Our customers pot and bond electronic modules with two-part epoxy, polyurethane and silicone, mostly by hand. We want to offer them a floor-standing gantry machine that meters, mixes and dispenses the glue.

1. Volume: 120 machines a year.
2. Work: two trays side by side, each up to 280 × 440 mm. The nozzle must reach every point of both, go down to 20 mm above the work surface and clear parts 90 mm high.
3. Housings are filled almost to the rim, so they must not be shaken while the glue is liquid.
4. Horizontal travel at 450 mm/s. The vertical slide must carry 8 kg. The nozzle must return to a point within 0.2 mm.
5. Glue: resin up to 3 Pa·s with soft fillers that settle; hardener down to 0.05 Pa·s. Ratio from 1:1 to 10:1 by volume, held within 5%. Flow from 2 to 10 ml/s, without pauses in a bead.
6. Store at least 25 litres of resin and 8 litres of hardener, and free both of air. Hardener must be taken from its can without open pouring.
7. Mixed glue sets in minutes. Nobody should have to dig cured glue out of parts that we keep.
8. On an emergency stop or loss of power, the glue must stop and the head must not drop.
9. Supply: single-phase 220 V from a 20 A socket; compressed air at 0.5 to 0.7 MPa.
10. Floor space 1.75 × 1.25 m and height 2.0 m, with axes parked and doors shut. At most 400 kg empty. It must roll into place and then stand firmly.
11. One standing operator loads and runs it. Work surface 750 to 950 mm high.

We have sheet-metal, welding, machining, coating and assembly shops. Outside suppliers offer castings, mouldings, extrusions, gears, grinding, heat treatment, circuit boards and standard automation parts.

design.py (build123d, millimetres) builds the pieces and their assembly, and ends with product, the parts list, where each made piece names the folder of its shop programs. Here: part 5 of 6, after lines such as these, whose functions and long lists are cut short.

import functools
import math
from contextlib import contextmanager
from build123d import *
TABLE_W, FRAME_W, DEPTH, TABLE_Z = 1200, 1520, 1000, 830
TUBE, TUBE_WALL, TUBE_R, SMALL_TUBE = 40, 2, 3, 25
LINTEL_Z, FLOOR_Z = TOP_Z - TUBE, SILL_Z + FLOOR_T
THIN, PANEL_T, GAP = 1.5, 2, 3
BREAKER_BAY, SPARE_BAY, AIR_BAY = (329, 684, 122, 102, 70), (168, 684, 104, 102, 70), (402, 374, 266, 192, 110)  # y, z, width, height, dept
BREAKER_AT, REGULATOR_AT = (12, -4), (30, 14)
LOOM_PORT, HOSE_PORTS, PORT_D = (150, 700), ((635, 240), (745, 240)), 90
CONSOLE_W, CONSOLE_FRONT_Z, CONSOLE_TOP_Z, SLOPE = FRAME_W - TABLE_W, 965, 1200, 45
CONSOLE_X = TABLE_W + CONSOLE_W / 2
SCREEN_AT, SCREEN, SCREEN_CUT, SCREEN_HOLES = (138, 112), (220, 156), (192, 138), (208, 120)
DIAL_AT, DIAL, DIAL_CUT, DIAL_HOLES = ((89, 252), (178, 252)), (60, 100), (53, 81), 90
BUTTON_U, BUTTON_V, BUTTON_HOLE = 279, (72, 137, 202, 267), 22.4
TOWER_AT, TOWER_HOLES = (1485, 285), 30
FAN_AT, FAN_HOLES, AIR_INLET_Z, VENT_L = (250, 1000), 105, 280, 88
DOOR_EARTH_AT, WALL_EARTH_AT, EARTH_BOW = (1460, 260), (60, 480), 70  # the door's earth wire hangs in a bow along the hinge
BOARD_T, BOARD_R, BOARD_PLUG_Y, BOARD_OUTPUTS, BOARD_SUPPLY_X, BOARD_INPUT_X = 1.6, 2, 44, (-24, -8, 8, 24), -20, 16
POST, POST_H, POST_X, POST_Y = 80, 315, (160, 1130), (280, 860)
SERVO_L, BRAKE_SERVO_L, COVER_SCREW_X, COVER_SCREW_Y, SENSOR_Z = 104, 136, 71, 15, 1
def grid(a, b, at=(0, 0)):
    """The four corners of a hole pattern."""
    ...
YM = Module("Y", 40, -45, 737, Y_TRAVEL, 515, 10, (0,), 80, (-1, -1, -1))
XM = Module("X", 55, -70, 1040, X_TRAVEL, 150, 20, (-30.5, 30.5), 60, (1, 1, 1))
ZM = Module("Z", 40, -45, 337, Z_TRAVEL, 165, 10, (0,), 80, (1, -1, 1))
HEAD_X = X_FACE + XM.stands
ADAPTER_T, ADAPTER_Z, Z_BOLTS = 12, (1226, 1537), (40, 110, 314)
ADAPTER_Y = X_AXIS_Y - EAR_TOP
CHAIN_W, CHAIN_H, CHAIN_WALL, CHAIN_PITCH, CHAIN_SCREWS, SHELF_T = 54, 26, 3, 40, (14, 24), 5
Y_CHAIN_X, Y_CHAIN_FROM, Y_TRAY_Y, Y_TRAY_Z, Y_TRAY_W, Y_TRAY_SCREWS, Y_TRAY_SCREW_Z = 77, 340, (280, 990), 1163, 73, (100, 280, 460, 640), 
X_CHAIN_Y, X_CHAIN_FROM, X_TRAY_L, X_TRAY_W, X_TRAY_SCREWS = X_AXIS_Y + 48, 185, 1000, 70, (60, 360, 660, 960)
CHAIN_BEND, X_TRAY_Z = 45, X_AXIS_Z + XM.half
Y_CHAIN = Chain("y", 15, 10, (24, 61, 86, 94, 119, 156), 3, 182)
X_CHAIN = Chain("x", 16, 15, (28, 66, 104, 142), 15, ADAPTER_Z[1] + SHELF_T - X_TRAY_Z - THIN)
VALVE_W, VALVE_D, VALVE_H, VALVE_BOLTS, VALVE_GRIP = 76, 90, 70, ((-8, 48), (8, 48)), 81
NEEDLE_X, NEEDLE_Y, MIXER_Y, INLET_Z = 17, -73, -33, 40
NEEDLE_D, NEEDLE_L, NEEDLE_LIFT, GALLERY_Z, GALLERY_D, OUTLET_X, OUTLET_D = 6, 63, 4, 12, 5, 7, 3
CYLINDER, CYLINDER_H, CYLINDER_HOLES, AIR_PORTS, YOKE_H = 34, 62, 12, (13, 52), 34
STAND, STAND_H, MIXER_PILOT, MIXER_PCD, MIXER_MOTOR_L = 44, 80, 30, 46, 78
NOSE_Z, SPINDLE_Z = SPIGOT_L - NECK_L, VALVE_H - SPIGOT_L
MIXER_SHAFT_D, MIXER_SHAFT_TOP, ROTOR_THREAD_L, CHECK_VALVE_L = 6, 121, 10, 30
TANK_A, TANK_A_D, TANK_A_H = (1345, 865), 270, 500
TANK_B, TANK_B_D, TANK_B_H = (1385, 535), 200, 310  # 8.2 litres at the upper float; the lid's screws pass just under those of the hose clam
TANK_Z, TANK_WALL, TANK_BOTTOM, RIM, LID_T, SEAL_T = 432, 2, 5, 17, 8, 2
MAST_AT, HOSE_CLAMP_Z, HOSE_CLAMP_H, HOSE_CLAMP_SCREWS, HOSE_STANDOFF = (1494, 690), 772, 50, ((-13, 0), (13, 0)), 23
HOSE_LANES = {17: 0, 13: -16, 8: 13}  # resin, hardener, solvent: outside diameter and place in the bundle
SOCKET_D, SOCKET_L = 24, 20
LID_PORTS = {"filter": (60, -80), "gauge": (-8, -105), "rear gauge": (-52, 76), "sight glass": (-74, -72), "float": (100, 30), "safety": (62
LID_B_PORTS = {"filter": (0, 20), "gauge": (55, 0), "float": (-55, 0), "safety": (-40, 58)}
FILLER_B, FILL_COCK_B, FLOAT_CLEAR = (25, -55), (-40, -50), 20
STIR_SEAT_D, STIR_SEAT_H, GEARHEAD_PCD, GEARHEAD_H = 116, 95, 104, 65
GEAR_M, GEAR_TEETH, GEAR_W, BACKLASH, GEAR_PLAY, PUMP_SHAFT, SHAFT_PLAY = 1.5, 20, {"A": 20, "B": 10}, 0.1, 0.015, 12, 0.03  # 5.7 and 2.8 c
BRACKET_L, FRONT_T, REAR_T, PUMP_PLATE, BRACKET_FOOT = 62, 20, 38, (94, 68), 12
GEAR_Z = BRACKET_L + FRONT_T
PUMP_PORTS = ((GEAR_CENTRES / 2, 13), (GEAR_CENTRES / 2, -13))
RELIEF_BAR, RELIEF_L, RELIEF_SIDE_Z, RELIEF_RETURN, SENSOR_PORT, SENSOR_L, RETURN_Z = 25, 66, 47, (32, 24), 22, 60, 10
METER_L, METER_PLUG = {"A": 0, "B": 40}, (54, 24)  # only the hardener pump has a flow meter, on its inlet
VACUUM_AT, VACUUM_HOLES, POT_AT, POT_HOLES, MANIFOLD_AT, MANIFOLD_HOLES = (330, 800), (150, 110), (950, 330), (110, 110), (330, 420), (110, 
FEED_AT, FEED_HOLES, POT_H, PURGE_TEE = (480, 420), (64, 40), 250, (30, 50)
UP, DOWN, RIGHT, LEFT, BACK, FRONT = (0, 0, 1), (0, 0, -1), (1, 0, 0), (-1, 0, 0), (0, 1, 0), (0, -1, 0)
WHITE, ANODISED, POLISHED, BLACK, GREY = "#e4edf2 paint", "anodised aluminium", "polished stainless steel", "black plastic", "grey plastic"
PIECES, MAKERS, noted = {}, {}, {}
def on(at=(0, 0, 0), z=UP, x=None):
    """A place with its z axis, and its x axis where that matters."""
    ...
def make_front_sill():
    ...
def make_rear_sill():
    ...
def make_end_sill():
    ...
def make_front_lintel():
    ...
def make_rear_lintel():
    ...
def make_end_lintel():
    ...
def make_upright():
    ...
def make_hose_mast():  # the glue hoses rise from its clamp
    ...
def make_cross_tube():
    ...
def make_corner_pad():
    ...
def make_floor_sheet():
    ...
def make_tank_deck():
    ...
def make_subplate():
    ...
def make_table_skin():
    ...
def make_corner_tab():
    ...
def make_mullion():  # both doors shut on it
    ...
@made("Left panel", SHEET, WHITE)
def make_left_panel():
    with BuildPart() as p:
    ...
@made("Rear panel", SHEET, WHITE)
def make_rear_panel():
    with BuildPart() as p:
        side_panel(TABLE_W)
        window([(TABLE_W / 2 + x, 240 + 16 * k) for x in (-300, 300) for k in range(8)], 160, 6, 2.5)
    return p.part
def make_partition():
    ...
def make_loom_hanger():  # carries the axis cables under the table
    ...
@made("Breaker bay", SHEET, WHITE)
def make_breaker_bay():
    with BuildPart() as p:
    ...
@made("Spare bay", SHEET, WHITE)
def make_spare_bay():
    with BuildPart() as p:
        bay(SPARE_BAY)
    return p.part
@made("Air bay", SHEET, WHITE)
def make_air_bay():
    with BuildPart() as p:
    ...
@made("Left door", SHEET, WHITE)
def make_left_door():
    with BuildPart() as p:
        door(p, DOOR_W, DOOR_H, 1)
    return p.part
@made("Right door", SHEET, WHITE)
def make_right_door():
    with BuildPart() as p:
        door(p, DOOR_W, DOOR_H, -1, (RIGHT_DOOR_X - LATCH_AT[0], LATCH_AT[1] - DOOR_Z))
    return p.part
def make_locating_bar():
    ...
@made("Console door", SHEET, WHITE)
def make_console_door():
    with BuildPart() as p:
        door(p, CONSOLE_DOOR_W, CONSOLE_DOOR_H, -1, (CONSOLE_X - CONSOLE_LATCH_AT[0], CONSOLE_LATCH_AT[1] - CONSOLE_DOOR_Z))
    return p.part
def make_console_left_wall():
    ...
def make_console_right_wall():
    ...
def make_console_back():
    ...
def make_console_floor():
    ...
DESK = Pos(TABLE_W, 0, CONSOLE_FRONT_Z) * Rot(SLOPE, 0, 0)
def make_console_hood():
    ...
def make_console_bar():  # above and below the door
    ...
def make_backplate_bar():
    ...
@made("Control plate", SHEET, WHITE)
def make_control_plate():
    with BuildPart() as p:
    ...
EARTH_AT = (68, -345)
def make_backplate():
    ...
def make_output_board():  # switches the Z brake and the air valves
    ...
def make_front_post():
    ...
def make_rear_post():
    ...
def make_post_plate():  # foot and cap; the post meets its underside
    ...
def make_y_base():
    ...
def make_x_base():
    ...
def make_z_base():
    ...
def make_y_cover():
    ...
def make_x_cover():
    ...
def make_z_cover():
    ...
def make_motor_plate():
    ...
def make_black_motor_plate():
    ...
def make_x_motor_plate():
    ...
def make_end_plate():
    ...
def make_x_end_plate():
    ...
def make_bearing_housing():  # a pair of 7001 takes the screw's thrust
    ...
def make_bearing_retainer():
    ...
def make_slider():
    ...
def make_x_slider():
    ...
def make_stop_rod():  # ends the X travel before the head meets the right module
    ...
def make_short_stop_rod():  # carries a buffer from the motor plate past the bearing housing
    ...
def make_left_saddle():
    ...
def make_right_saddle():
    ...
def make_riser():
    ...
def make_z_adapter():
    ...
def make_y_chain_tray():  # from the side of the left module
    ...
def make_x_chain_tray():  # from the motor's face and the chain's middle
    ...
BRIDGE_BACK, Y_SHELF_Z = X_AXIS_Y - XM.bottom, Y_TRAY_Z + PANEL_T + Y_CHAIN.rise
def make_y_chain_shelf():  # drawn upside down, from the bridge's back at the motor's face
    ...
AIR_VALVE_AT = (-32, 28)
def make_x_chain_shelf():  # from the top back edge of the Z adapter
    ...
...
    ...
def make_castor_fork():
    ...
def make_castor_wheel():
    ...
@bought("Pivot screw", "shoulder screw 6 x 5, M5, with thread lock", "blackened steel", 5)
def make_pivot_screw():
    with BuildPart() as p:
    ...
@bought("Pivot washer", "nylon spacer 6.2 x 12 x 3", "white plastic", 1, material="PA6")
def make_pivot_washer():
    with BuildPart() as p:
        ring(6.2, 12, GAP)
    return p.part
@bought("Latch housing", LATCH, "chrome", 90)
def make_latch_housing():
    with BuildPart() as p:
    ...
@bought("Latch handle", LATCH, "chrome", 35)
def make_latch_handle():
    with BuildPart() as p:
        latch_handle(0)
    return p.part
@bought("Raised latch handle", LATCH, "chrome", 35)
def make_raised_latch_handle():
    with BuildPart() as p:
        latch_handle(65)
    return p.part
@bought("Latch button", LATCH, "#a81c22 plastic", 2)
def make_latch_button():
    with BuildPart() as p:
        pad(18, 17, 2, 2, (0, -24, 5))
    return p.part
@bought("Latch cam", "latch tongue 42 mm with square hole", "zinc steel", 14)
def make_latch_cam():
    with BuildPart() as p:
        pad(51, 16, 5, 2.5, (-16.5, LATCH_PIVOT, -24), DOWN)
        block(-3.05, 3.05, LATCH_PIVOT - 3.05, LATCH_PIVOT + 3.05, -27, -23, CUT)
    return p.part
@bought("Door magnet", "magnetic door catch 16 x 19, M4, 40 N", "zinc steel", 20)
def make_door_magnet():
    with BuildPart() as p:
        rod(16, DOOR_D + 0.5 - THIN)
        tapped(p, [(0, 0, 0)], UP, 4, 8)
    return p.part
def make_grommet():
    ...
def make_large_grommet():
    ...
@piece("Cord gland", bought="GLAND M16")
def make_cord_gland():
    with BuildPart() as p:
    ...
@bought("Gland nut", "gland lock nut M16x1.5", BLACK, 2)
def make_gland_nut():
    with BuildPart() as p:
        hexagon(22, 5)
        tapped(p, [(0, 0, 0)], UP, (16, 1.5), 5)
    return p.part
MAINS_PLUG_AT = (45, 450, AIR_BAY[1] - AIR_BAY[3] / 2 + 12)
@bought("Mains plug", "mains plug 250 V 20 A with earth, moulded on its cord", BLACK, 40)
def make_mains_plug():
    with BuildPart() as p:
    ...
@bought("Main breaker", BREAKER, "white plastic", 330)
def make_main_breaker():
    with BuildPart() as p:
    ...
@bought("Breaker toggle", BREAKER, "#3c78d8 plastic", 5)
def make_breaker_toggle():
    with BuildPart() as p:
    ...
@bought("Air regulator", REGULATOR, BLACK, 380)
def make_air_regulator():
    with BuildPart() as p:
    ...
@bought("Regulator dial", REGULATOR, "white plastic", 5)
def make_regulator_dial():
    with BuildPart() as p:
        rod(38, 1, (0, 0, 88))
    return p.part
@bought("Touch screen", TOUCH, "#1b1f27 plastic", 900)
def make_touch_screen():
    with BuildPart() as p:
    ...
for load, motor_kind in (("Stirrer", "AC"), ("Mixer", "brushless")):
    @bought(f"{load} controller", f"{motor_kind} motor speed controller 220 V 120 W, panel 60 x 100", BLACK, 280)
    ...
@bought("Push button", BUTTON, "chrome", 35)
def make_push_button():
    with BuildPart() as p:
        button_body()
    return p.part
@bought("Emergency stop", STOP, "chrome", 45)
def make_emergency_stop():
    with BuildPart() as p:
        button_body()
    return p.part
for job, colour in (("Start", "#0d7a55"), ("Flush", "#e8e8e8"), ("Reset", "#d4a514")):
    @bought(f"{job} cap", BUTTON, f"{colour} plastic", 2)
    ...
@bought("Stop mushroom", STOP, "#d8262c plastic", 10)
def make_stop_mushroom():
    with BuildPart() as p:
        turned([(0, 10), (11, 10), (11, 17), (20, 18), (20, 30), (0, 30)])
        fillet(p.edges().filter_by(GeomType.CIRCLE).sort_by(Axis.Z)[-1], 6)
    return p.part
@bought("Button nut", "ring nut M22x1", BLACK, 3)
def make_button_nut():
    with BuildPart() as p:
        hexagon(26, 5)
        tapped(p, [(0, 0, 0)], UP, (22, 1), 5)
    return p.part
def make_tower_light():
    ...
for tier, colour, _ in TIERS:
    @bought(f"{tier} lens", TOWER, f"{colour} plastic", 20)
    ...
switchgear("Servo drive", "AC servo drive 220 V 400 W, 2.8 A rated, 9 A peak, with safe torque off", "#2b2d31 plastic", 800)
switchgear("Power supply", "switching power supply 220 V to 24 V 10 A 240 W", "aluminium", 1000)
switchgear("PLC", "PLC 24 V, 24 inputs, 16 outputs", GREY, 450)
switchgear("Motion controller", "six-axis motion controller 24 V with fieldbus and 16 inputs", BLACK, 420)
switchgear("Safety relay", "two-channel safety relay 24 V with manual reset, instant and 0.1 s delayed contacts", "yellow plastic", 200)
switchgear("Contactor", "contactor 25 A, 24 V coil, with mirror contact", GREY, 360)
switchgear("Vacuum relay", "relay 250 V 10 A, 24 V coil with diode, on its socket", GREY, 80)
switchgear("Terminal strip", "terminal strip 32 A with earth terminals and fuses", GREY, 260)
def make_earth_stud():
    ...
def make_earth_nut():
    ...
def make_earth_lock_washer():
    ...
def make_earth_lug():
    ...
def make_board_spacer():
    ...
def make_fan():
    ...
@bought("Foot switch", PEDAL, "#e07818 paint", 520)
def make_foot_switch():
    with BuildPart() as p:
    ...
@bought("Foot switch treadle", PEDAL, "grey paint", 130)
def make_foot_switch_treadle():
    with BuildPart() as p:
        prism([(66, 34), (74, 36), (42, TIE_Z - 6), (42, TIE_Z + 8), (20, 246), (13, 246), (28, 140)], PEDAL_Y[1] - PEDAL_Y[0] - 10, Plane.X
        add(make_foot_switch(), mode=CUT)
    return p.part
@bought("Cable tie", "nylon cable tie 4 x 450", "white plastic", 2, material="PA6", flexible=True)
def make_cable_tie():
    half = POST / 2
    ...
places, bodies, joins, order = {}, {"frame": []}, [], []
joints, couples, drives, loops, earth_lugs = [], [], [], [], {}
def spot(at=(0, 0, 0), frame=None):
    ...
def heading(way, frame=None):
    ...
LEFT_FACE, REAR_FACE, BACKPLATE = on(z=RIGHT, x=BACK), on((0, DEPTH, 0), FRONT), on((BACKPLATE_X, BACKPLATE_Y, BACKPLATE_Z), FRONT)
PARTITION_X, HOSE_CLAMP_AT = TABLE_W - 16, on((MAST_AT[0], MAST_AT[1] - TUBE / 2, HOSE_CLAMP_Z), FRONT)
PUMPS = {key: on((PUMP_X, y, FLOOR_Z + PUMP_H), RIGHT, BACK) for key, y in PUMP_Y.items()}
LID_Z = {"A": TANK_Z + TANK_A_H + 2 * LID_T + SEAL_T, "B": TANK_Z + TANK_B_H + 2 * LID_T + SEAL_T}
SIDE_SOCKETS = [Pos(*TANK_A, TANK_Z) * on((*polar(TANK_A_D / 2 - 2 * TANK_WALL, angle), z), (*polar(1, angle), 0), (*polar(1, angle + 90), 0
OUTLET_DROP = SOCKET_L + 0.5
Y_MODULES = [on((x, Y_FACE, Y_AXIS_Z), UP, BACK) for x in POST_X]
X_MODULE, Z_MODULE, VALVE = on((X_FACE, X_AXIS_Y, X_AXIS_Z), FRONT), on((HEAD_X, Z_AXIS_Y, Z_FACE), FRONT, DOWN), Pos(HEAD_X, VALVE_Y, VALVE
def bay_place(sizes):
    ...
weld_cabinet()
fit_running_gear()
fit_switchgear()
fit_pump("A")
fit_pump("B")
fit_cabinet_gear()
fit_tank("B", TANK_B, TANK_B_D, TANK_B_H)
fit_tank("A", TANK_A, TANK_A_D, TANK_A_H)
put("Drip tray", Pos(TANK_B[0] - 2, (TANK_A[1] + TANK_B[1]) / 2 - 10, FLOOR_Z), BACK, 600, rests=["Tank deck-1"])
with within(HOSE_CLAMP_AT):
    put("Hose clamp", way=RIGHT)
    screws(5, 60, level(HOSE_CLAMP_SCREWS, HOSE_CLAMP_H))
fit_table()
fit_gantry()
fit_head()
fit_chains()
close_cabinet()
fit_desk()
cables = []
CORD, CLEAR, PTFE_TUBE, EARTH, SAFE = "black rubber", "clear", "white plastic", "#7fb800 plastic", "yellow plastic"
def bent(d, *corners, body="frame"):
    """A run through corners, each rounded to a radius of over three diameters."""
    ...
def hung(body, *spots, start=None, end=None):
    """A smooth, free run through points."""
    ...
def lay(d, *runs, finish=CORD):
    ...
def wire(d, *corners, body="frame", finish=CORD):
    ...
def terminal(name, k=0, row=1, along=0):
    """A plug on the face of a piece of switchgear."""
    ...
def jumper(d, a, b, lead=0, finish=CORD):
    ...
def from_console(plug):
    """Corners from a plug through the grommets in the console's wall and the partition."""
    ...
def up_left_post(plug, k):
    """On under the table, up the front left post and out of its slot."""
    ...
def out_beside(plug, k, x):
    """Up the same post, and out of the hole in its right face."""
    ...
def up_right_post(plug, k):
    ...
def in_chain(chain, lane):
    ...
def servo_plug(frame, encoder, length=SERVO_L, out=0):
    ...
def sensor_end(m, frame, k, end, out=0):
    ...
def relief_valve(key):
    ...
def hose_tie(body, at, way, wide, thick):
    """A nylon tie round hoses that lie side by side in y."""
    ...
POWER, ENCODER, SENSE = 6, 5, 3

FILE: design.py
def wire_axes():
    for encoder, d in enumerate((POWER, ENCODER)):
        row = -1 if encoder else 1
        plug = servo_plug(Y_MODULES[0], encoder)
        wire(d, *up_left_post(terminal("Servo drive", 0, row), 10 + encoder), (92, 235, 1120), (85, plug[1], plug[2]), plug)
        plug = servo_plug(Y_MODULES[1] * Rot(-90, 0, 0), encoder)
        wire(d, *up_right_post(terminal("Servo drive", 1, row), 1 - encoder), (plug[0], plug[1], plug[2] - 40), plug)
        for k, key in enumerate("AB"):
            motor = PUMPS[key] * Pos(0, 0, -REDUCER_L) * Rot(0, 0, 45) * Rot(0, -90, 0)
            above = servo_plug(motor, encoder, out=50)
            wire(d, *from_console(terminal("Servo drive", 4 + k, row)), (above[0], above[1], 690), above, servo_plug(motor, encoder))

    def to_bridge(d, plug, k, lane):
        x, z = Y_CHAIN_X - lane, Y_TRAY_Z + PANEL_T + CHAIN_H / 2
        return bent(d, *up_left_post(plug, k), (x, 264, 1125), (x, 264, z), (x, Y_CHAIN_FROM - 20, z)) + in_chain(Y_CHAIN, lane)

    def off_y_chain(d, lane, *corners):
        x, y, z = Y_CHAIN_X - lane, Y_CHAIN_FROM + Y_CHAIN.pins[-1][0], Y_SHELF_Z + CHAIN_H / 2
        return bent(d, (x, y + 12, z), (x, corners[0][0], z), (x, *corners[0]), *corners[1:], body="bridge")

    def to_carriage(d, plug, k, lane, x_lane, turn_x, *corners, finish=CORD):
        y, low, high = X_CHAIN_Y + x_lane, X_TRAY_Z + THIN + CHAIN_H / 2, ADAPTER_Z[1] + SHELF_T + CHAIN_H / 2
        lay(d, to_bridge(d, plug, k, lane), off_y_chain(d, lane, (y, low), (X_CHAIN_FROM - 20, y, low)), in_chain(X_CHAIN, x_lane),
            bent(d, (X_CHAIN_FROM + X_CHAIN.pins[-1][0] + 12, y, high), (turn_x, y, high), *corners, body="carriage"), finish=finish)

    for encoder, (d, x_lane, z_lane, on_x) in enumerate(((POWER, -19, -3.5, -16), (ENCODER, -13, 2.5, -8))):
        row = -1 if encoder else 1
        plug = servo_plug(X_MODULE, encoder)
        lay(d, to_bridge(d, terminal("Servo drive", 2, row), 8 + encoder, x_lane), off_y_chain(d, x_lane, (790, 1418), (plug[0], plug[1], 1418), plug))
        x, y, z = servo_plug(Z_MODULE * Rot(-90, 0, 0), encoder, BRAKE_SERVO_L)
        to_carriage(d, terminal("Servo drive", 3, row), 6 + encoder, z_lane, on_x, 226, (226, 778, 1600), (x, 760, z), (x, y, z))
    first = sensor_end(XM, X_MODULE, 0, -1)
    lay(SENSE, to_bridge(SENSE, terminal("Motion controller", along=-40), 5, -8.5), off_y_chain(SENSE, -8.5, (796, 1402), (170, first[1], first[2] + 3), sensor_end(XM, X_MODULE, 0, -1, 15), first))
    first = sensor_end(YM, Y_MODULES[0], 0, -1)
    wire(SENSE, *out_beside(terminal("Motion controller", along=-25), 0, first[0] + 4), (first[0], POST_Y[0], first[2]), first)
    first = sensor_end(YM, Y_MODULES[1], 0, -1)
    wire(SENSE, *up_right_post(terminal("Motion controller", along=-10), 2), (first[0] + 3, 214, 1150), (first[0], 222, first[2]), first)
    for m, frame, body in ((YM, Y_MODULES[0], "frame"), (YM, Y_MODULES[1], "frame"), (XM, X_MODULE, "bridge")):
        for k in (0, 1):
            wire(SENSE, sensor_end(m, frame, k, 1), sensor_end(m, frame, k + 1, -1), body=body)
    vx, vy, vz = HEAD_X + AIR_VALVE_AT[0], ADAPTER_Y + AIR_VALVE_AT[1], ADAPTER_Z[1] + SHELF_T
    to_carriage(4.5, terminal("Motion controller", along=5), 4, 7.7, 0, 220, (220, 785, vz + 70), (220, vy, vz + 70), (vx - 11, vy, vz + 70))
    wire(SENSE, sensor_end(ZM, Z_MODULE, 0, 1), sensor_end(ZM, Z_MODULE, 2, -1), body="carriage")
    for k in (0, 1):
        x, y, z = sensor_end(ZM, Z_MODULE, k, -1)
        wire(SENSE, (vx + 5 - 10 * k, vy - 11, vz + 60), (vx + 5 - 10 * k, vy - 32, vz + 60), (x, vy - 45, vz + 40), (x, y, vz + 20), (x, y, z), body="carriage")

    # The head's air comes from the manifold; four tubes and the mixer's cable loop over the Z motor.
    air_k, air_lane, mixer_lane = 2, 19, 13
    feed = up_left_post(terminal("PLC"), air_k)[4:]
    x, z = Y_CHAIN_X - air_lane, Y_TRAY_Z + PANEL_T + CHAIN_H / 2
    port = (MANIFOLD_AT[0] - 28, MANIFOLD_AT[1], FLOOR_Z + 56)
    y, low, high = X_CHAIN_Y + 16, X_TRAY_Z + THIN + CHAIN_H / 2, vz + CHAIN_H / 2
    lay(6, bent(6, port, (port[0], port[1], 400), (feed[1][0], feed[1][1], 620), *feed[2:], (x, 264, 1125), (x, 264, z), (x, Y_CHAIN_FROM - 20, z)), in_chain(Y_CHAIN, air_lane),
        off_y_chain(6, air_lane, (y, low), (X_CHAIN_FROM - 20, y, low)), in_chain(X_CHAIN, 16), bent(6, (245, y, high), (210, y, high), (210, vy, high + 8), (vx - 12, vy, high + 8), body="carriage"), finish=CLEAR)
    rising, falling = [(305, 756, 1702), (278, 748, 1765), (223, 725, 1800)], [(170, 690, 1794), (147, 650, 1729), (168, 610, 1650), (204, 568, 1584)]
    shifted = lambda spots, a, b: [tuple(Vector(s) + Vector(0.5 * a, -0.85 * a, 0) + (Vector(s) - Vector(222, 690, 1700)).normalized() * b) for s in spots]
    for k, (x, z) in enumerate((x, z) for x, _ in NEEDLES for z in AIR_PORTS):
        a, b = grid(4.4, 4.4)[k]
        elbow_at = VALVE * Pos(x, NEEDLE_Y, VALVE_H + YOKE_H) * on((0, -CYLINDER / 2, z), FRONT) * Rot(0, 0, -35)
        lay(4, hung("carriage", (vx + 12, vy + 2 * a, vz + 34 + 3 * b), (312, 742 + 2 * a, vz + 75), *shifted(rising, a, b), start=RIGHT, end=(-0.85, -0.45, 0.25)),
            hung("head", *shifted(falling, a, b), (238 + a, 512, 1528 + 2 * b), spot((-12, 0, 11), elbow_at), start=(-0.65, -0.55, -0.5), end=heading(RIGHT, elbow_at)), finish=CLEAR)
    plug = spot((-27, MIXER_Y, VALVE_H + STAND_H + 61), VALVE)
    to_carriage(5, terminal("Terminal strip", along=40), 3, mixer_lane, 8, 226, (226, 799, 1590), (300, 775, 1640))
    cables[-1]["through"] += hung("carriage", *shifted(rising, 0, -8), start=(-0.1, -0.1, 1), end=(-0.85, -0.45, 0.25))
    cables[-1]["through"] += hung("head", *shifted(falling, 0, -8), plug, start=(-0.65, -0.55, -0.5), end=RIGHT)
    lay(14, hung("carriage", *rising, end=(-0.85, -0.45, 0.25)), hung("head", *falling, start=(-0.65, -0.55, -0.5)), finish="#c9cdd0 plastic")  # spiral wrap, drawn as a smooth sleeve

    lay(5, bent(5, *out_beside(terminal("PLC", along=-45), 1, 209), (209, POST_Y[0], 980)), finish="#ec8f3c rubber")
    lay(7, hung("frame", (210, 251, 915), (196, 232, 958), (150, 232, 1025), (119, 232, 1075), (156, 232, 1108), (215, 232, 1092), (243, 238, 1050), (212, 246, 1020), (210, 262, 979), end=DOWN), finish="#ec8f3c rubber")


def wire_console():
    gland, wall = spot((90, -55, 0), bay_place(AIR_BAY)), BREAKER_BAY[4] + THIN
    y, side = BREAKER_BAY[0] - 42, BREAKER_BAY[0] + BREAKER_AT[0] - 36
    coil = [(MAINS_PLUG_AT[0] - 1.7 * k, 385 - 36 * math.sin(k * math.pi / 3), MAINS_PLUG_AT[2] + 36 - 36 * math.cos(k * math.pi / 3)) for k in range(13)]
    lay(9, hung("frame", MAINS_PLUG_AT, *coil, start=FRONT, end=FRONT),
        bent(9, (90, gland[1], gland[2]), (170, gland[1], gland[2]), (170, y, BREAKER_BAY[1] - 25), (wall - 18, y, BREAKER_BAY[1] - 25), (wall - 33, side, BREAKER_BAY[1] - 25)))
    wire(9, *from_console(terminal("Terminal strip", along=-45)), (600, y - 60, 670), (125, y, BREAKER_BAY[1] + 25), (wall - 18, y, BREAKER_BAY[1] + 25), (wall - 33, side, BREAKER_BAY[1] + 25))
    strip = lambda along, row=1: terminal("Terminal strip", row=row, along=along)
    jumper(3, strip(45, -1), spot((EARTH_AT[0] + 10, EARTH_AT[1], PANEL_T + 10.5), BACKPLATE), finish=EARTH)
    jumper(3, strip(-45, -1), earth_lugs["Console back-1"], 90, EARTH)
    lug = Vector(earth_lugs["Breaker bay-1"])
    wire(3, *from_console(strip(-30, -1)), (600, y - 40, 650), lug + Vector(130, 0, 0), lug, finish=EARTH)
    lug, plug = Vector(earth_lugs["Control plate-1"]), strip(-15, -1)
    wire(3, lug, lug + Vector(heading(DOWN, DESK)) * 40, (lug.X, 215, 900), (plug[0], 215, plug[2]), plug, finish=EARTH)
    fixed, moving = Vector(earth_lugs["Console right wall-1"]), Vector(earth_lugs["Console door-1"])
    lay(3, hung("frame", fixed, fixed + (Vector(LEFT) + DOWN) * EARTH_BOW, start=LEFT, end=(-0.3, 0, -1)),
        hung("console door", moving + (Vector(BACK) + UP) * EARTH_BOW, moving, start=(0, -0.3, -1), end=FRONT), finish=EARTH)
    switched = lambda along, row=1: terminal("Terminal strip", 1, row, along)
    jumper(7, strip(-30), terminal("Contactor", 0))
    jumper(7, terminal("Contactor", 0, -1), terminal("Contactor", 1, -1))
    jumper(7, terminal("Contactor", 1), switched(-30, -1), 5)
    jumper(5, strip(-15), terminal("Power supply", row=-1), 5)
    for k in range(6):
        jumper(6, switched(12 * k - 45), terminal("Servo drive", k, 1.3, 10), 7 * (k % 3))
    jumper(3, terminal("Safety relay", row=1.5), terminal("Servo drive", 5, 0.7, 10), finish=SAFE)
    for a, b in ((5, 4), (4, 3), (3, 0), (0, 1), (1, 2)):  # safe torque off, then the fieldbus
        jumper(3, terminal("Servo drive", a, 0.7, -10), terminal("Servo drive", b, 0.7, 10), finish=SAFE)
        jumper(4, terminal("Servo drive", a, -1.3, -10), terminal("Servo drive", b, -0.7, -10), finish=GREY)
    jumper(4, terminal("Motion controller", along=-55), terminal("Servo drive", 5, -1.3, 10), finish=GREY)
    for k, load in enumerate((terminal("PLC", along=45), terminal("Motion controller", along=50), terminal("Safety relay", row=1.3))):
        jumper(4, terminal("Power supply", along=20 - 12 * k), load, 30)
    jumper(3, terminal("Safety relay", row=-1), terminal("Contactor", 0, -1, -14))
    jumper(3, terminal("Safety relay", row=-0.6), terminal("Contactor", 1, -1, -14), 5)
    jumper(3, terminal("Safety relay", row=-1.4), terminal("Contactor", 0, 0.6, -14), finish=SAFE)
    jumper(3, terminal("Contactor", 0, 0.6, 10), terminal("Contactor", 1, 0.6, -10), finish=SAFE)
    jumper(3, terminal("Safety relay", row=0.8, along=-4), terminal("PLC", row=-1, along=-40), finish=SAFE)
    jumper(3, terminal("Safety relay", row=0.8, along=4), terminal("Motion controller", row=-1, along=-50), finish=SAFE)
    for k, key in enumerate("AB"):
        plug, out = (spot((-SENSOR_PORT - SENSOR_L - s, 0, RELIEF_SIDE_Z), relief_valve(key)) for s in (0, 25))
        wire(4, *from_console(terminal("PLC", row=-1, along=-25 + 10 * k)), (out[0], out[1], 600), out, plug)
    jumper(4, terminal("Safety relay", row=0.6), terminal("Output board", row=-1, along=BOARD_SUPPLY_X), 8)
    jumper(4, terminal("PLC", along=32), terminal("Output board", row=-1, along=BOARD_INPUT_X))
    jumper(4, terminal("PLC", row=-1, along=30), terminal("Motion controller", row=-1, along=-30), finish=GREY)
    jumper(3, terminal("Output board", along=BOARD_OUTPUTS[0]), terminal("Servo drive", 3, 1, -10), 12)
    jumper(3, terminal("Output board", along=BOARD_OUTPUTS[1]), terminal("Motion controller", along=15), 10)
    for k, channel in enumerate(BOARD_OUTPUTS[2:]):
        wire(4, *from_console(terminal("Output board", along=channel)), *[(MANIFOLD_AT[0] + 28 * k, MANIFOLD_AT[1] + 50, z) for z in (600, FLOOR_Z + 56)])
    jumper(6, strip(0), terminal("Vacuum relay", row=-1, along=6), 40)
    jumper(3, terminal("PLC", row=-1, along=45), terminal("Vacuum relay", row=-1, along=-6), 12)
    wire(6, *from_console(terminal("Vacuum relay")), (VACUUM_AT[0] + 150, VACUUM_AT[1], 600), (VACUUM_AT[0] + 150, VACUUM_AT[1], FLOOR_Z + 70), (VACUUM_AT[0] + 95, VACUUM_AT[1], FLOOR_Z + 70))
    plug = spot((PUMP_PORTS[0][0], PUMP_PORTS[0][1] + METER_PLUG[0], GEAR_Z + GEAR_W["B"] + REAR_T + METER_PLUG[1]), PUMPS["B"])
    wire(4, *from_console(terminal("Motion controller", along=30)), (plug[0], plug[1], 600), plug)  # flow meter

    def from_desk(d, u, v, depth, plug, y):
        under = spot((u, v, PANEL_T - depth - 22), DESK)
        wire(d, spot((u, v, PANEL_T - depth), DESK), under, (under[0], y, 900), (plug[0], y, plug[2]), plug)

    from_desk(5, *SCREEN_AT, 32, terminal("PLC", along=20), 105)
    from_desk(4, BUTTON_U, BUTTON_V[0], 42, terminal("Safety relay"), 95)
    from_desk(3, BUTTON_U, BUTTON_V[1], 42, terminal("Safety relay", row=1.15), 102)
    for k, v in enumerate(BUTTON_V[2:]):
        from_desk(3, BUTTON_U, v, 42, terminal("PLC", along=-8 * k), 112 + 4 * k)
    for k, (u, v) in enumerate(DIAL_AT):
        from_desk(5, u, v - 20, 85, switched(30 + 12 * k), 188)
    from_desk(5, DIAL_AT[1][0] + 14, DIAL_AT[1][1] - 20, 85, strip(30), 196)
    from_desk(3, DIAL_AT[1][0] - 14, DIAL_AT[1][1] - 20, 85, terminal("PLC", row=-1), 180)
    for start, plug in (([(*TOWER_AT, CONSOLE_TOP_Z), (*TOWER_AT, 1100)], terminal("PLC", along=10)), ([(FRAME_W - THIN - 25, *FAN_AT), (FRAME_W - 60, *FAN_AT)], terminal("Power supply", along=-20))):
        wire(4, *start, (1450, 200, 930), (plug[0], 200, plug[2]), plug)
    for key, at, port, x, along in (("A", TANK_A, LID_PORTS["float"], 30, -26), ("B", TANK_B, LID_B_PORTS["float"], 0, -35)):
        top, plug = (at[0] + port[0], at[1] + port[1]), terminal("PLC", along=along)
        wire(3, (*top, LID_Z[key] + 4), (*top, 1000), *[(1490, 700, 1000)] * (key == "A"), (CONSOLE_X + x, 440, 1000), (CONSOLE_X + x, 206, 1000), (plug[0], 206, plug[2]), plug)
    box_z, (u, v) = LID_Z["A"] + STIR_SEAT_H + GEARHEAD_H + 25, DIAL_AT[0]
    wire(6, (TANK_A[0], TANK_A[1] - 54, box_z), (TANK_A[0], TANK_A[1] - 78, box_z), (1368, 740, 1010), (1345, 660, 900), (CONSOLE_X - 30, 450, 1000), (CONSOLE_X - 30, 350, 1000),
         spot((u, v + 20, -130), DESK), spot((u, v + 20, PANEL_T - 85), DESK))

def lay_hoses():
    union = lambda key, k, out=0: spot((*PUMP_PORTS[k], GEAR_Z + GEAR_W[key] + REAR_T + (RELIEF_L if k else METER_L[key]) + 34 + out), PUMPS[key])
    through = lambda k, dy, dz: [(x, HOSE_PORTS[k][0] + dy, HOSE_PORTS[k][1] + dz) for x in (PARTITION_X - 50, PARTITION_X + 70)]
    arch = lambda shift: [(x, y + shift, z) for x, y, z in ((1500, 650, 1000), (1512, 635, 1225), (1439, 625, 1338), (1298, 610, 1426))]
    outlet_z = TANK_Z - OUTLET_DROP - TANK_COCK[0]
    for key, at, k, side in (("A", TANK_A, 1, -1), ("B", TANK_B, 0, 1)):
        wire(14, union(key, 0), union(key, 0, 60 - METER_L[key]), *through(k, 0, 14), (at[0], at[1] + side * 135, outlet_z), (at[0], at[1] + side * TANK_COCK[1], outlet_z), finish=PTFE_TUBE)
        spill = spot((*RELIEF_RETURN, RELIEF_SIDE_Z), relief_valve(key))
        inlet = spot(RETURN_PORT, PUMPS[key] * Pos(0, 34, GEAR_Z + GEAR_W[key]))
        wire(10, spill, (*spill[:2], inlet[2] + 40), (*inlet[:2], inlet[2] + 40), inlet, finish=PTFE_TUBE)
    inlet_a = spot((-VALVE_W / 2 - INLET_A[0], NEEDLE_Y, INLET_Z + INLET_A[1]), VALVE)
    inlet_b = spot((VALVE_W / 2 + INLET_B[0], NEEDLE_Y, INLET_Z + INLET_B[1]), VALVE)
    flush = spot((VALVE_W / 2 + CHECK_VALVE_L + FLUSH[0], MIXER_Y, GALLERY_Z + FLUSH[2]), VALVE)
    pot = [(POT_AT[0] + 30, POT_AT[1], FLOOR_Z + POT_H + PURGE_TEE[1] + z) for z in (0, 70)]
    for d, start, head, finish in ((17, [union("A", 1), union("A", 1, 32), *through(1, 0, -16)], [inlet_a, (266, 528, 1562), (309, 530, 1630), (396, 535, 1675), (505, 540, 1662)], CORD),
                                   (13, [union("B", 1), union("B", 1, 32), *through(0, 0, -16)], [inlet_b, (378, 526, 1576), (402, 524, 1640), (452, 522, 1664), (505, 524, 1655)], CORD),
                                   (8, [*pot, (1060, 600, 260), *through(0, -24, 0)], [flush, (404, 560, 1560), (436, 556, 1640), (505, 553, 1664)], PTFE_TUBE)):
        x, y = MAST_AT[0], MAST_AT[1] - TUBE / 2 - HOSE_STANDOFF + HOSE_LANES[d]
        lay(d, bent(d, *start, (x - 100, y, 240), (x, y, 240), (x, y, HOSE_CLAMP_Z + 30)), hung("frame", *arch(HOSE_LANES[d]), start=UP, end=(-0.93, -0.09, 0.35)),
            hung("head", *head[::-1], start=(-0.91, -0.06, 0.4), end=DOWN), finish=finish)
    bundle = hung("frame", *arch(-3), start=UP, end=(-0.93, -0.09, 0.35))[1:] + [["head", (505, 537, 1660), (-0.91, -0.06, 0.4)]]
    for body, at, way in bundle:
        hose_tie(body, at, way, 42, 24)
    for at, way in (((378, 526, 1576), (0.15, 0, 1)), ((402, 524, 1640), (0.7, 0, 0.7))):
        hose_tie("head", at, way, 13, 13)
    trap_a, trap_b = (Vector(*at, LID_Z[key]) + Vector(ports["filter"]) for key, at, ports in (("A", TANK_A, LID_PORTS), ("B", TANK_B, LID_B_PORTS)))
    top, cock = Vector(0, -32, FILTER_H), Vector(0, -24, 112)
    pump_head = lambda side: [(VACUUM_AT[0] + side * 60, VACUUM_AT[1], z) for z in (440 - 20 * side, FLOOR_Z + 173)]
    lay(10, hung("frame", trap_a + top, (1402, 680, 1295), (1410, 610, 1215), (1440, 610, 1000), start=FRONT),
        bent(10, (1470, 630, 820), (1470, 680, 700), (1440, 700, 300), *through(1, -26, 0)[::-1], (1000, 680, 420), *pump_head(1)), finish=PTFE_TUBE)
    wire(10, trap_b + top, trap_b + top + Vector(0, -55, 0), (1276, 442, 1060), (1276, 442, 400), *through(0, 26, 0)[::-1], (1000, 660, 460), *pump_head(-1), finish=PTFE_TUBE)
    feed = lambda side: [(1040, 620 + 20 * side, 340), (640, FEED_AT[1] + 10 * side, 340), *[(FEED_AT[0] + x, FEED_AT[1] + 10 * side, FLOOR_Z + 26) for x in (80, 20)]]
    lay(10, hung("frame", trap_a + cock, (1402, 732, 1130), (1392, 690, 1240), (1392, 545, 1322), (1400, 432, 1238), (1310, 420, 1100), start=(0, -0.5, 0.87)),
        bent(10, (1262, 420, 940), (1262, 420, 420), *through(0, 20, 24)[::-1], *feed(1)), finish=PTFE_TUBE)
    wire(8, trap_b + cock, trap_b + cock + Vector(0, -40, 30), (1256, 462, 892), (1256, 462, 400), *through(0, -20, 24)[::-1], *feed(-1), finish=PTFE_TUBE)
    x, y, z = TANK_B[0] + FILL_COCK_B[0] - TANK_COCK[1], TANK_B[1] + FILL_COCK_B[1], LID_Z["B"] + TANK_COCK[0]
    wire(10, (x, y, z), (1262, y, z), (1240, 415, 850), (1222, 425, 1120), (1195, 590, TABLE_Z + 6), finish=PTFE_TUBE)  # vacuum draws hardener from its can through this hose; its end lies on the table
    wire(12, *[spot((0, side * TANK_ELBOW[1], SOCKET_L + TANK_ELBOW[0]), place) for side, place in zip((-1, 1), SIDE_SOCKETS[1:])], finish=CLEAR)  # level tube
    valve = lambda k, up=0: (MANIFOLD_AT[0] + 28 * k, MANIFOLD_AT[1], FLOOR_Z + 56 + up)
    wire(6, valve(0), valve(0, 260), (POT_AT[0] - 30, POT_AT[1], FLOOR_Z + 316), (POT_AT[0] - 30, POT_AT[1], FLOOR_Z + POT_H), finish=CLEAR)
    x, y, z = POT_AT[0] + 30, POT_AT[1] + PURGE_TEE[0], FLOOR_Z + POT_H + PURGE_TEE[0]
    wire(6, valve(1), (*valve(1)[:2], z), (x, MANIFOLD_AT[1], z), (x, y, z), finish=CLEAR)  # purge air
    wire(8, (MANIFOLD_AT[0] + 44, MANIFOLD_AT[1], FLOOR_Z + 16), (FEED_AT[0] - 20, FEED_AT[1], FLOOR_Z + 16), finish=CLEAR)
    x, y, z = spot((-REGULATOR_AT[0], REGULATOR_AT[1], THIN + 38), bay_place(AIR_BAY))
    wire(8, (x, y + 38, z), (x, AIR_BAY[0] + 105, z), (170, AIR_BAY[0] + 105, z), (220, MANIFOLD_AT[1], FLOOR_Z + 16), (MANIFOLD_AT[0] - 44, MANIFOLD_AT[1], FLOOR_Z + 16), finish=CLEAR)
    coil = [(10 - 2.2 * k, 400 - 85 * math.cos(k * math.pi / 3), 366 + 78 * math.sin(k * math.pi / 3)) for k in range(17)]
    lay(8, hung("frame", (x, y - 38, z), (50, 345, 345), (22, 318, 335), *coil[1:], start=FRONT), finish=CLEAR)  # the coiled air supply tube


wire_axes()
wire_console()
lay_hoses()
flows = [{"of": fluid, "bar": RELIEF_BAR, "in": spot((side * (VALVE_W / 2 - 12), NEEDLE_Y, INLET_Z), VALVE), "out": spot((side * OUTLET_X, MIXER_Y, NOSE_Z + 2), VALVE),
          "open": {f"needle {key}": NEEDLE_LIFT}, "shut": {f"needle {key}": 0}, "bore": 2} for key, side, fluid in (("A", -1, "epoxy resin"), ("B", 1, "amine hardener"))]


# ================= At work: one bead of glue round a case, 25 mm high, in the bars' right-hand corner =================

show, tool_at, STRIDE = [], {"x": 0, "y": 0, "dosed": 0}, CHAIN_PITCH / 2


def run_to(x, y, dosing=False):
    """At 500 mm/s, with the chains rolling along; it doses 10 cc/s at 4:1."""
    while (tool_at["x"], tool_at["y"]) != (x, y):
        move = {}
        for chain, goal in ((X_CHAIN, x), (Y_CHAIN, y)):
            at = tool_at[chain.axis]
            move[chain.axis] = tool_at[chain.axis] = at + max(-STRIDE, min(STRIDE, goal - at))
            drawn = chain.bends()
            move.update({f"{chain.axis} chain {k}": round(bent - drawn[k], 4) for k, bent in chain.bends(tool_at[chain.axis]).items()})
        tool_at["dosed"] += dosing
        move.update({drive: tool_at["dosed"] * turn for drive, turn in (("pump A", 20), ("pump B", 10), ("mixer", 300), ("stirrer", 13))})
        show.append({"move": move, "seconds": STRIDE / 500, "steady": True})


run_to(400, 100)
show += [{"move": {"z": 63}, "seconds": 0.5}, {"move": {"needle A": NEEDLE_LIFT, "needle B": NEEDLE_LIFT}, "seconds": 0.2}]
for corner in ((680, 100), (680, -260), (400, -260), (400, 100)):
    run_to(*corner, dosing=True)
show += [{"move": {"needle A": 0, "needle B": 0}, "seconds": 0.2}, {"move": {"z": 0}, "seconds": 0.5}]
run_to(0, 0)


if __name__ == "__main__":
    assembly = Compound(children=[
        *[place * make_front_sill() for place in places["Front sill"]],  # Front sill
        *[place * make_end_sill() for place in places["End sill"]],  # End sill
        *[place * make_rear_sill() for place in places["Rear sill"]],  # Rear sill
        *[place * make_cross_tube() for place in places["Cross tube"]],  # Cross tube
        *[place * make_corner_pad() for place in places["Corner pad"]],  # Corner pad
        *[place * make_floor_sheet() for place in places["Floor sheet"]],  # Floor sheet
        *[place * make_tank_deck() for place in places["Tank deck"]],  # Tank deck
        *[place * make_upright() for place in places["Upright"]],  # Upright
        *[place * make_hose_mast() for place in places["Hose mast"]],  # Hose mast
        *[place * make_partition() for place in places["Partition"]],  # Partition
        *[place * make_front_lintel() for place in places["Front lintel"]],  # Front lintel
        *[place * make_end_lintel() for place in places["End lintel"]],  # End lintel
        *[place * make_rear_lintel() for place in places["Rear lintel"]],  # Rear lintel
        *[place * make_mullion() for place in places["Mullion"]],  # Mullion
        *[place * make_subplate() for place in places["Subplate"]],  # Subplate
        *[place * make_loom_hanger() for place in places["Loom hanger"]],  # Loom hanger
        *[place * make_corner_tab() for place in places["Corner tab"]],  # Corner tab

        *[place * MAKERS["Rivet nut M5"]() for place in places["Rivet nut M5"]],  # Rivet nut M5
        *[place * make_console_floor() for place in places["Console floor"]],  # Console floor
        *[place * make_console_bar() for place in places["Console bar"]],  # Console bar
        *[place * make_console_left_wall() for place in places["Console left wall"]],  # Console left wall
        *[place * make_console_right_wall() for place in places["Console right wall"]],  # Console right wall
        *[place * make_console_back() for place in places["Console back"]],  # Console back
        *[place * make_backplate_bar() for place in places["Backplate bar"]],  # Backplate bar
        *[place * make_console_hood() for place in places["Console hood"]],  # Console hood
        *[place * MAKERS["Rivet nut M6"]() for place in places["Rivet nut M6"]],  # Rivet nut M6
        *[place * make_earth_stud() for place in places["Earth stud"]],  # Earth stud
        *[place * make_earth_lug() for place in places["Earth lug"]],  # Earth lug
        *[place * make_earth_lock_washer() for place in places["Earth lock washer"]],  # Earth lock washer
        *[place * make_earth_nut() for place in places["Earth nut"]],  # Earth nut
        *[place * make_castor_plate() for place in places["Castor plate"]],  # Castor plate
        *[place * make_castor_fork() for place in places["Castor fork"]],  # Castor fork
        *[place * make_castor_wheel() for place in places["Castor wheel"]],  # Castor wheel
        *[place * MAKERS["Cap screw M6x12 with thread lock"]() for place in places["Cap screw M6x12 with thread lock"]],  # Cap screw M6x12 with thread lock
        *[place * make_levelling_foot() for place in places["Levelling foot"]],  # Levelling foot
        *[place * make_foot_pad() for place in places["Foot pad"]],  # Foot pad
        *[place * make_foot_nut() for place in places["Foot nut"]],  # Foot nut
        *[place * make_large_grommet() for place in places["Large grommet"]],  # Large grommet
        *[place * make_grommet() for place in places["Grommet"]],  # Grommet
        *[place * make_fan() for place in places["Fan"]],  # Fan
        *[place * MAKERS["Button screw M4x10"]() for place in places["Button screw M4x10"]],  # Button screw M4x10
        *[place * make_tower_light() for place in places["Tower light"]],  # Tower light
        *[place * MAKERS["Green lens"]() for place in places["Green lens"]],  # Green lens
        *[place * MAKERS["Amber lens"]() for place in places["Amber lens"]],  # Amber lens
        *[place * MAKERS["Red lens"]() for place in places["Red lens"]],  # Red lens
        *[place * MAKERS["Button screw M3x8"]() for place in places["Button screw M3x8"]],  # Button screw M3x8
        *[place * make_backplate() for place in places["Backplate"]],  # Backplate
        *[place * MAKERS["Rivet nut M4"]() for place in places["Rivet nut M4"]],  # Rivet nut M4
        *[place * MAKERS["Rivet nut M3"]() for place in places["Rivet nut M3"]],  # Rivet nut M3
        *[place * MAKERS["Servo drive"]() for place in places["Servo drive"]],  # Servo drive
        *[place * MAKERS["Power supply"]() for place in places["Power supply"]],  # Power supply
        *[place * MAKERS["PLC"]() for place in places["PLC"]],  # PLC
        *[place * MAKERS["Motion controller"]() for place in places["Motion controller"]],  # Motion controller
        *[place * MAKERS["Safety relay"]() for place in places["Safety relay"]],  # Safety relay
        *[place * MAKERS["Contactor"]() for place in places["Contactor"]],  # Contactor
        *[place * MAKERS["Vacuum relay"]() for place in places["Vacuum relay"]],  # Vacuum relay
        *[place * MAKERS["Terminal strip"]() for place in places["Terminal strip"]],  # Terminal strip
        *[place * MAKERS["Button screw M4x12"]() for place in places["Button screw M4x12"]],  # Button screw M4x12
        *[place * make_board_spacer() for place in places["Board spacer"]],  # Board spacer
        *[place * make_output_board() for place in places["Output board"]],  # Output board
        *[place * MAKERS["Button screw M3x6"]() for place in places["Button screw M3x6"]],  # Button screw M3x6
        *[place * MAKERS["Button screw M5x12"]() for place in places["Button screw M5x12"]],  # Button screw M5x12
        *[place * make_pump_bracket() for place in places["Pump bracket"]],  # Pump bracket
        *[place * make_pump_front_plate() for place in places["Pump front plate"]],  # Pump front plate
        *[place * make_pump_seal() for place in places["Pump seal"]],  # Pump seal
        *[place * make_pump_dowel() for place in places["Pump dowel"]],  # Pump dowel
        *[place * make_pump_drive_shaft() for place in places["Pump drive shaft"]],  # Pump drive shaft
        *[place * make_key() for place in places["Key"]],  # Key
        *[place * make_pump_a_gear() for place in places["Pump A gear"]],  # Pump A gear
        *[place * make_pump_idler_shaft() for place in places["Pump idler shaft"]],  # Pump idler shaft
        *[place * make_long_idler_shaft() for place in places["Long idler shaft"]],  # Long idler shaft
        *[place * make_pump_a_case() for place in places["Pump A case"]],  # Pump A case
        *[place * make_pump_rear_plate() for place in places["Pump rear plate"]],  # Pump rear plate
        *[place * MAKERS["Cap screw M6x80 with thread lock"]() for place in places["Cap screw M6x80 with thread lock"]],  # Cap screw M6x80 with thread lock
        *[place * make_hose_union() for place in places["Hose union"]],  # Hose union
        *[place * make_relief_valve() for place in places["Relief valve"]],  # Relief valve
        *[place * make_pressure_sensor() for place in places["Pressure sensor"]],  # Pressure sensor
        *[place * make_coupling() for place in places["Coupling"]],  # Coupling
        *[place * make_reducer() for place in places["Reducer"]],  # Reducer
        *[place * make_reducer_input() for place in places["Reducer input"]],  # Reducer input
        *[place * make_reducer_output() for place in places["Reducer output"]],  # Reducer output
        *[place * MAKERS["Cap screw M5x16 with thread lock"]() for place in places["Cap screw M5x16 with thread lock"]],  # Cap screw M5x16 with thread lock
        *[place * make_servo_motor() for place in places["Servo motor"]],  # Servo motor
        *[place * make_servo_rotor() for place in places["Servo rotor"]],  # Servo rotor
        *[place * make_hole_plug() for place in places["Hole plug"]],  # Hole plug
        *[place * MAKERS["Cap screw M6x25 with thread lock"]() for place in places["Cap screw M6x25 with thread lock"]],  # Cap screw M6x25 with thread lock
        *[place * make_pump_b_gear() for place in places["Pump B gear"]],  # Pump B gear
        *[place * make_pump_b_case() for place in places["Pump B case"]],  # Pump B case
        *[place * make_flow_meter() for place in places["Flow meter"]],  # Flow meter
        *[place * MAKERS["Cap screw M6x90 with thread lock"]() for place in places["Cap screw M6x90 with thread lock"]],  # Cap screw M6x90 with thread lock
        *[place * MAKERS["Button screw M5x16 with thread lock"]() for place in places["Button screw M5x16 with thread lock"]],  # Button screw M5x16 with thread lock
        *[place * make_vacuum_pump() for place in places["Vacuum pump"]],  # Vacuum pump
        *[place * MAKERS["Button screw M5x16"]() for place in places["Button screw M5x16"]],  # Button screw M5x16
        *[place * make_solvent_pot() for place in places["Solvent pot"]],  # Solvent pot
        *[place * make_air_manifold() for place in places["Air manifold"]],  # Air manifold
        *[place * make_feed_regulator() for place in places["Feed regulator"]],  # Feed regulator
        *[place * make_purge_tee() for place in places["Purge tee"]],  # Purge tee
        *[place * make_tank_b_bottom() for place in places["Tank B bottom"]],  # Tank B bottom
        *[place * make_tank_socket() for place in places["Tank socket"]],  # Tank socket
        *[place * make_tank_b_shell() for place in places["Tank B shell"]],  # Tank B shell
        *[place * make_tank_b_rim() for place in places["Tank B rim"]],  # Tank B rim
        *[place * make_tank_leg() for place in places["Tank leg"]],  # Tank leg
        *[place * make_tank_elbow() for place in places["Tank elbow"]],  # Tank elbow
        *[place * make_tank_cock() for place in places["Tank cock"]],  # Tank cock
        *[place * make_safety_valve() for place in places["Safety valve"]],  # Safety valve
        *[place * MAKERS["Cap screw M6x20 with thread lock"]() for place in places["Cap screw M6x20 with thread lock"]],  # Cap screw M6x20 with thread lock
        *[place * make_tank_b_gasket() for place in places["Tank B gasket"]],  # Tank B gasket
        *[place * make_tank_b_lid() for place in places["Tank B lid"]],  # Tank B lid
        *[place * make_filler_plug() for place in places["Filler plug"]],  # Filler plug
        *[place * make_tank_gauge() for place in places["Tank gauge"]],  # Tank gauge
        *[place * make_tank_gauge_dial() for place in places["Tank gauge dial"]],  # Tank gauge dial
        *[place * make_float_switch() for place in places["Float switch"]],  # Float switch
        *[place * make_long_float_switch() for place in places["Long float switch"]],  # Long float switch
        *[place * MAKERS["Cap screw M6x16 with thread lock"]() for place in places["Cap screw M6x16 with thread lock"]],  # Cap screw M6x16 with thread lock
        *[place * make_tank_a_bottom() for place in places["Tank A bottom"]],  # Tank A bottom
        *[place * make_tank_a_shell() for place in places["Tank A shell"]],  # Tank A shell
        *[place * make_tank_a_rim() for place in places["Tank A rim"]],  # Tank A rim
        *[place * make_tank_a_gasket() for place in places["Tank A gasket"]],  # Tank A gasket
        *[place * make_tank_a_lid() for place in places["Tank A lid"]],  # Tank A lid
        *[place * make_stirrer_gasket() for place in places["Stirrer gasket"]],  # Stirrer gasket
        *[place * make_stirrer_seat() for place in places["Stirrer seat"]],  # Stirrer seat
        *[place * make_stirrer_seal() for place in places["Stirrer seal"]],  # Stirrer seal
        *[place * make_stirrer_circlip() for place in places["Stirrer circlip"]],  # Stirrer circlip
        *[place * MAKERS["Bearing 6002 inner ring"]() for place in places["Bearing 6002 inner ring"]],  # Bearing 6002 inner ring
        *[place * MAKERS["Bearing 6002 outer ring"]() for place in places["Bearing 6002 outer ring"]],  # Bearing 6002 outer ring
        *[place * make_stirrer_shaft() for place in places["Stirrer shaft"]],  # Stirrer shaft
        *[place * make_stirrer_paddle() for place in places["Stirrer paddle"]],  # Stirrer paddle
        *[place * make_stirrer_coupling() for place in places["Stirrer coupling"]],  # Stirrer coupling
        *[place * make_stirrer_motor() for place in places["Stirrer motor"]],  # Stirrer motor
        *[place * make_stirrer_motor_output() for place in places["Stirrer motor output"]],  # Stirrer motor output
        *[place * make_vacuum_trap() for place in places["Vacuum trap"]],  # Vacuum trap
        *[place * make_sight_glass() for place in places["Sight glass"]],  # Sight glass
        *[place * make_filling_funnel() for place in places["Filling funnel"]],  # Filling funnel
        *[place * make_funnel_swivel() for place in places["Funnel swivel"]],  # Funnel swivel
        *[place * make_drip_tray() for place in places["Drip tray"]],  # Drip tray
        *[place * make_hose_clamp() for place in places["Hose clamp"]],  # Hose clamp
        *[place * MAKERS["Cap screw M5x60 with thread lock"]() for place in places["Cap screw M5x60 with thread lock"]],  # Cap screw M5x60 with thread lock
        *[place * make_table_skin() for place in places["Table skin"]],  # Table skin
        *[place * make_table_grommet() for place in places["Table grommet"]],  # Table grommet
        *[place * make_front_post() for place in places["Front post"]],  # Front post
        *[place * make_slot_grommet() for place in places["Slot grommet"]],  # Slot grommet
        *[place * make_post_grommet() for place in places["Post grommet"]],  # Post grommet
        *[place * make_post_plate() for place in places["Post plate"]],  # Post plate
        *[place * MAKERS["Cap screw M8x20 with thread lock"]() for place in places["Cap screw M8x20 with thread lock"]],  # Cap screw M8x20 with thread lock
        *[place * make_rear_post() for place in places["Rear post"]],  # Rear post
        *[place * make_locating_bar() for place in places["Locating bar"]],  # Locating bar
        *[place * make_washer_m6() for place in places["Washer M6"]],  # Washer M6
        *[place * make_y_base() for place in places["Y base"]],  # Y base
        *[place * MAKERS["Y rail"]() for place in places["Y rail"]],  # Y rail
        *[place * MAKERS["Cap screw M4x12 with thread lock"]() for place in places["Cap screw M4x12 with thread lock"]],  # Cap screw M4x12 with thread lock
        *[place * make_wide_guide_block() for place in places["Wide guide block"]],  # Wide guide block
        *[place * make_slider() for place in places["Slider"]],  # Slider
        *[place * make_dowel() for place in places["Dowel"]],  # Dowel
        *[place * MAKERS["Cap screw M4x30 with thread lock"]() for place in places["Cap screw M4x30 with thread lock"]],  # Cap screw M4x30 with thread lock
        *[place * make_bearing_housing() for place in places["Bearing housing"]],  # Bearing housing
        *[place * make_short_stop_rod() for place in places["Short stop rod"]],  # Short stop rod
        *[place * MAKERS["Bearing 7001 inner ring"]() for place in places["Bearing 7001 inner ring"]],  # Bearing 7001 inner ring
        *[place * MAKERS["Bearing 7001 outer ring"]() for place in places["Bearing 7001 outer ring"]],  # Bearing 7001 outer ring
        *[place * make_bearing_retainer() for place in places["Bearing retainer"]],  # Bearing retainer
        *[place * MAKERS["Cap screw M3x10 with thread lock"]() for place in places["Cap screw M3x10 with thread lock"]],  # Cap screw M3x10 with thread lock
        *[place * MAKERS["Cap screw M5x40 with thread lock"]() for place in places["Cap screw M5x40 with thread lock"]],  # Cap screw M5x40 with thread lock
        *[place * MAKERS["Y ball screw"]() for place in places["Y ball screw"]],  # Y ball screw
        *[place * MAKERS["Y ball nut"]() for place in places["Y ball nut"]],  # Y ball nut
        *[place * make_locknut() for place in places["Locknut"]],  # Locknut
        *[place * MAKERS["Bearing 6000 inner ring"]() for place in places["Bearing 6000 inner ring"]],  # Bearing 6000 inner ring
        *[place * MAKERS["Bearing 6000 outer ring"]() for place in places["Bearing 6000 outer ring"]],  # Bearing 6000 outer ring
        *[place * make_end_plate() for place in places["End plate"]],  # End plate
        *[place * make_long_buffer() for place in places["Long buffer"]],  # Long buffer
        *[place * MAKERS["Cap screw M4x20 with thread lock"]() for place in places["Cap screw M4x20 with thread lock"]],  # Cap screw M4x20 with thread lock
        *[place * make_black_motor_plate() for place in places["Black motor plate"]],  # Black motor plate
        *[place * MAKERS["Cap screw M5x20 with thread lock"]() for place in places["Cap screw M5x20 with thread lock"]],  # Cap screw M5x20 with thread lock
        *[place * make_limit_sensor() for place in places["Limit sensor"]],  # Limit sensor
        *[place * MAKERS["Cap screw M3x12 with thread lock"]() for place in places["Cap screw M3x12 with thread lock"]],  # Cap screw M3x12 with thread lock
        *[place * make_y_cover() for place in places["Y cover"]],  # Y cover
        *[place * make_left_saddle() for place in places["Left saddle"]],  # Left saddle
        *[place * make_riser() for place in places["Riser"]],  # Riser
        *[place * make_riser_dowel() for place in places["Riser dowel"]],  # Riser dowel
        *[place * make_right_saddle() for place in places["Right saddle"]],  # Right saddle
        *[place * make_x_base() for place in places["X base"]],  # X base
        *[place * MAKERS["X rail"]() for place in places["X rail"]],  # X rail
        *[place * make_guide_block() for place in places["Guide block"]],  # Guide block
        *[place * make_x_slider() for place in places["X slider"]],  # X slider
        *[place * MAKERS["Cap screw M3x35 with thread lock"]() for place in places["Cap screw M3x35 with thread lock"]],  # Cap screw M3x35 with thread lock
        *[place * MAKERS["X ball screw"]() for place in places["X ball screw"]],  # X ball screw
        *[place * MAKERS["X ball nut"]() for place in places["X ball nut"]],  # X ball nut
        *[place * make_x_end_plate() for place in places["X end plate"]],  # X end plate
        *[place * make_stop_rod() for place in places["Stop rod"]],  # Stop rod
        *[place * make_x_motor_plate() for place in places["X motor plate"]],  # X motor plate
        *[place * make_x_cover() for place in places["X cover"]],  # X cover
        *[place * MAKERS["Button screw M3x8 with thread lock"]() for place in places["Button screw M3x8 with thread lock"]],  # Button screw M3x8 with thread lock
        *[place * MAKERS["Cap screw M6x40 with thread lock"]() for place in places["Cap screw M6x40 with thread lock"]],  # Cap screw M6x40 with thread lock
        *[place * make_z_adapter() for place in places["Z adapter"]],  # Z adapter
        *[place * make_z_base() for place in places["Z base"]],  # Z base
        *[place * MAKERS["Z rail"]() for place in places["Z rail"]],  # Z rail
        *[place * MAKERS["Z ball screw"]() for place in places["Z ball screw"]],  # Z ball screw
        *[place * MAKERS["Z ball nut"]() for place in places["Z ball nut"]],  # Z ball nut
        *[place * make_motor_plate() for place in places["Motor plate"]],  # Motor plate
        *[place * make_z_servo_motor() for place in places["Z servo motor"]],  # Z servo motor
        *[place * make_z_servo_rotor() for place in places["Z servo rotor"]],  # Z servo rotor
        *[place * make_z_cover() for place in places["Z cover"]],  # Z cover
        *[place * make_head_plate() for place in places["Head plate"]],  # Head plate
        *[place * make_valve_body() for place in places["Valve body"]],  # Valve body
        *[place * make_gallery_plug() for place in places["Gallery plug"]],  # Gallery plug
        *[place * make_valve_seat() for place in places["Valve seat"]],  # Valve seat
        *[place * make_needle_seal() for place in places["Needle seal"]],  # Needle seal
        *[place * make_needle_guide() for place in places["Needle guide"]],  # Needle guide
        *[place * make_valve_yoke() for place in places["Valve yoke"]],  # Valve yoke
        *[place * MAKERS["Cap screw M4x35 with thread lock"]() for place in places["Cap screw M4x35 with thread lock"]],  # Cap screw M4x35 with thread lock
        *[place * make_valve_cylinder() for place in places["Valve cylinder"]],  # Valve cylinder
        *[place * make_valve_piston() for place in places["Valve piston"]],  # Valve piston
        *[place * make_valve_needle() for place in places["Valve needle"]],  # Valve needle
        *[place * make_air_elbow() for place in places["Air elbow"]],  # Air elbow
        *[place * MAKERS["Cap screw M4x70 with thread lock"]() for place in places["Cap screw M4x70 with thread lock"]],  # Cap screw M4x70 with thread lock
        *[place * make_mixer_shaft() for place in places["Mixer shaft"]],  # Mixer shaft
        *[place * make_bearing_spacer() for place in places["Bearing spacer"]],  # Bearing spacer
        *[place * MAKERS["Bearing 626 inner ring"]() for place in places["Bearing 626 inner ring"]],  # Bearing 626 inner ring
        *[place * MAKERS["Bearing 626 outer ring"]() for place in places["Bearing 626 outer ring"]],  # Bearing 626 outer ring
        *[place * make_mixer_stand() for place in places["Mixer stand"]],  # Mixer stand
        *[place * make_mixer_coupling() for place in places["Mixer coupling"]],  # Mixer coupling
        *[place * make_mixer_motor() for place in places["Mixer motor"]],  # Mixer motor
        *[place * make_mixer_motor_rotor() for place in places["Mixer motor rotor"]],  # Mixer motor rotor
        *[place * make_mixer_seal() for place in places["Mixer seal"]],  # Mixer seal
        *[place * make_mixer_neck() for place in places["Mixer neck"]],  # Mixer neck
        *[place * make_mixer_o_ring() for place in places["Mixer O-ring"]],  # Mixer O-ring
        *[place * make_resin_inlet() for place in places["Resin inlet"]],  # Resin inlet
        *[place * make_hardener_inlet() for place in places["Hardener inlet"]],  # Hardener inlet
        *[place * make_flush_check_valve() for place in places["Flush check valve"]],  # Flush check valve
        *[place * make_flush_valve() for place in places["Flush valve"]],  # Flush valve
        *[place * make_flush_lever() for place in places["Flush lever"]],  # Flush lever
        *[place * MAKERS["Cap screw M5x90 with thread lock"]() for place in places["Cap screw M5x90 with thread lock"]],  # Cap screw M5x90 with thread lock
        *[place * make_mixer_rotor() for place in places["Mixer rotor"]],  # Mixer rotor
        *[place * make_mixer_tube() for place in places["Mixer tube"]],  # Mixer tube
        *[place * make_mixer_nut() for place in places["Mixer nut"]],  # Mixer nut
        *[place * make_y_chain_tray() for place in places["Y chain tray"]],  # Y chain tray
        *[place * MAKERS["Button screw M4x8"]() for place in places["Button screw M4x8"]],  # Button screw M4x8
        *[place * make_y_chain_shelf() for place in places["Y chain shelf"]],  # Y chain shelf
        *[place * MAKERS["Button screw M4x10 with thread lock"]() for place in places["Button screw M4x10 with thread lock"]],  # Button screw M4x10 with thread lock
        *[place * make_x_chain_tray() for place in places["X chain tray"]],  # X chain tray
        *[place * MAKERS["Button screw M4x8 with thread lock"]() for place in places["Button screw M4x8 with thread lock"]],  # Button screw M4x8 with thread lock
        *[place * make_x_chain_shelf() for place in places["X chain shelf"]],  # X chain shelf
        *[place * MAKERS["Button screw M4x12 with thread lock"]() for place in places["Button screw M4x12 with thread lock"]],  # Button screw M4x12 with thread lock
        *[place * make_head_air_valve() for place in places["Head air valve"]],  # Head air valve
        *[place * make_drag_chain_fixed_end() for place in places["Drag chain fixed end"]],  # Drag chain fixed end
        *[place * make_drag_chain_link() for place in places["Drag chain link"]],  # Drag chain link
        *[place * make_drag_chain_moving_end() for place in places["Drag chain moving end"]],  # Drag chain moving end
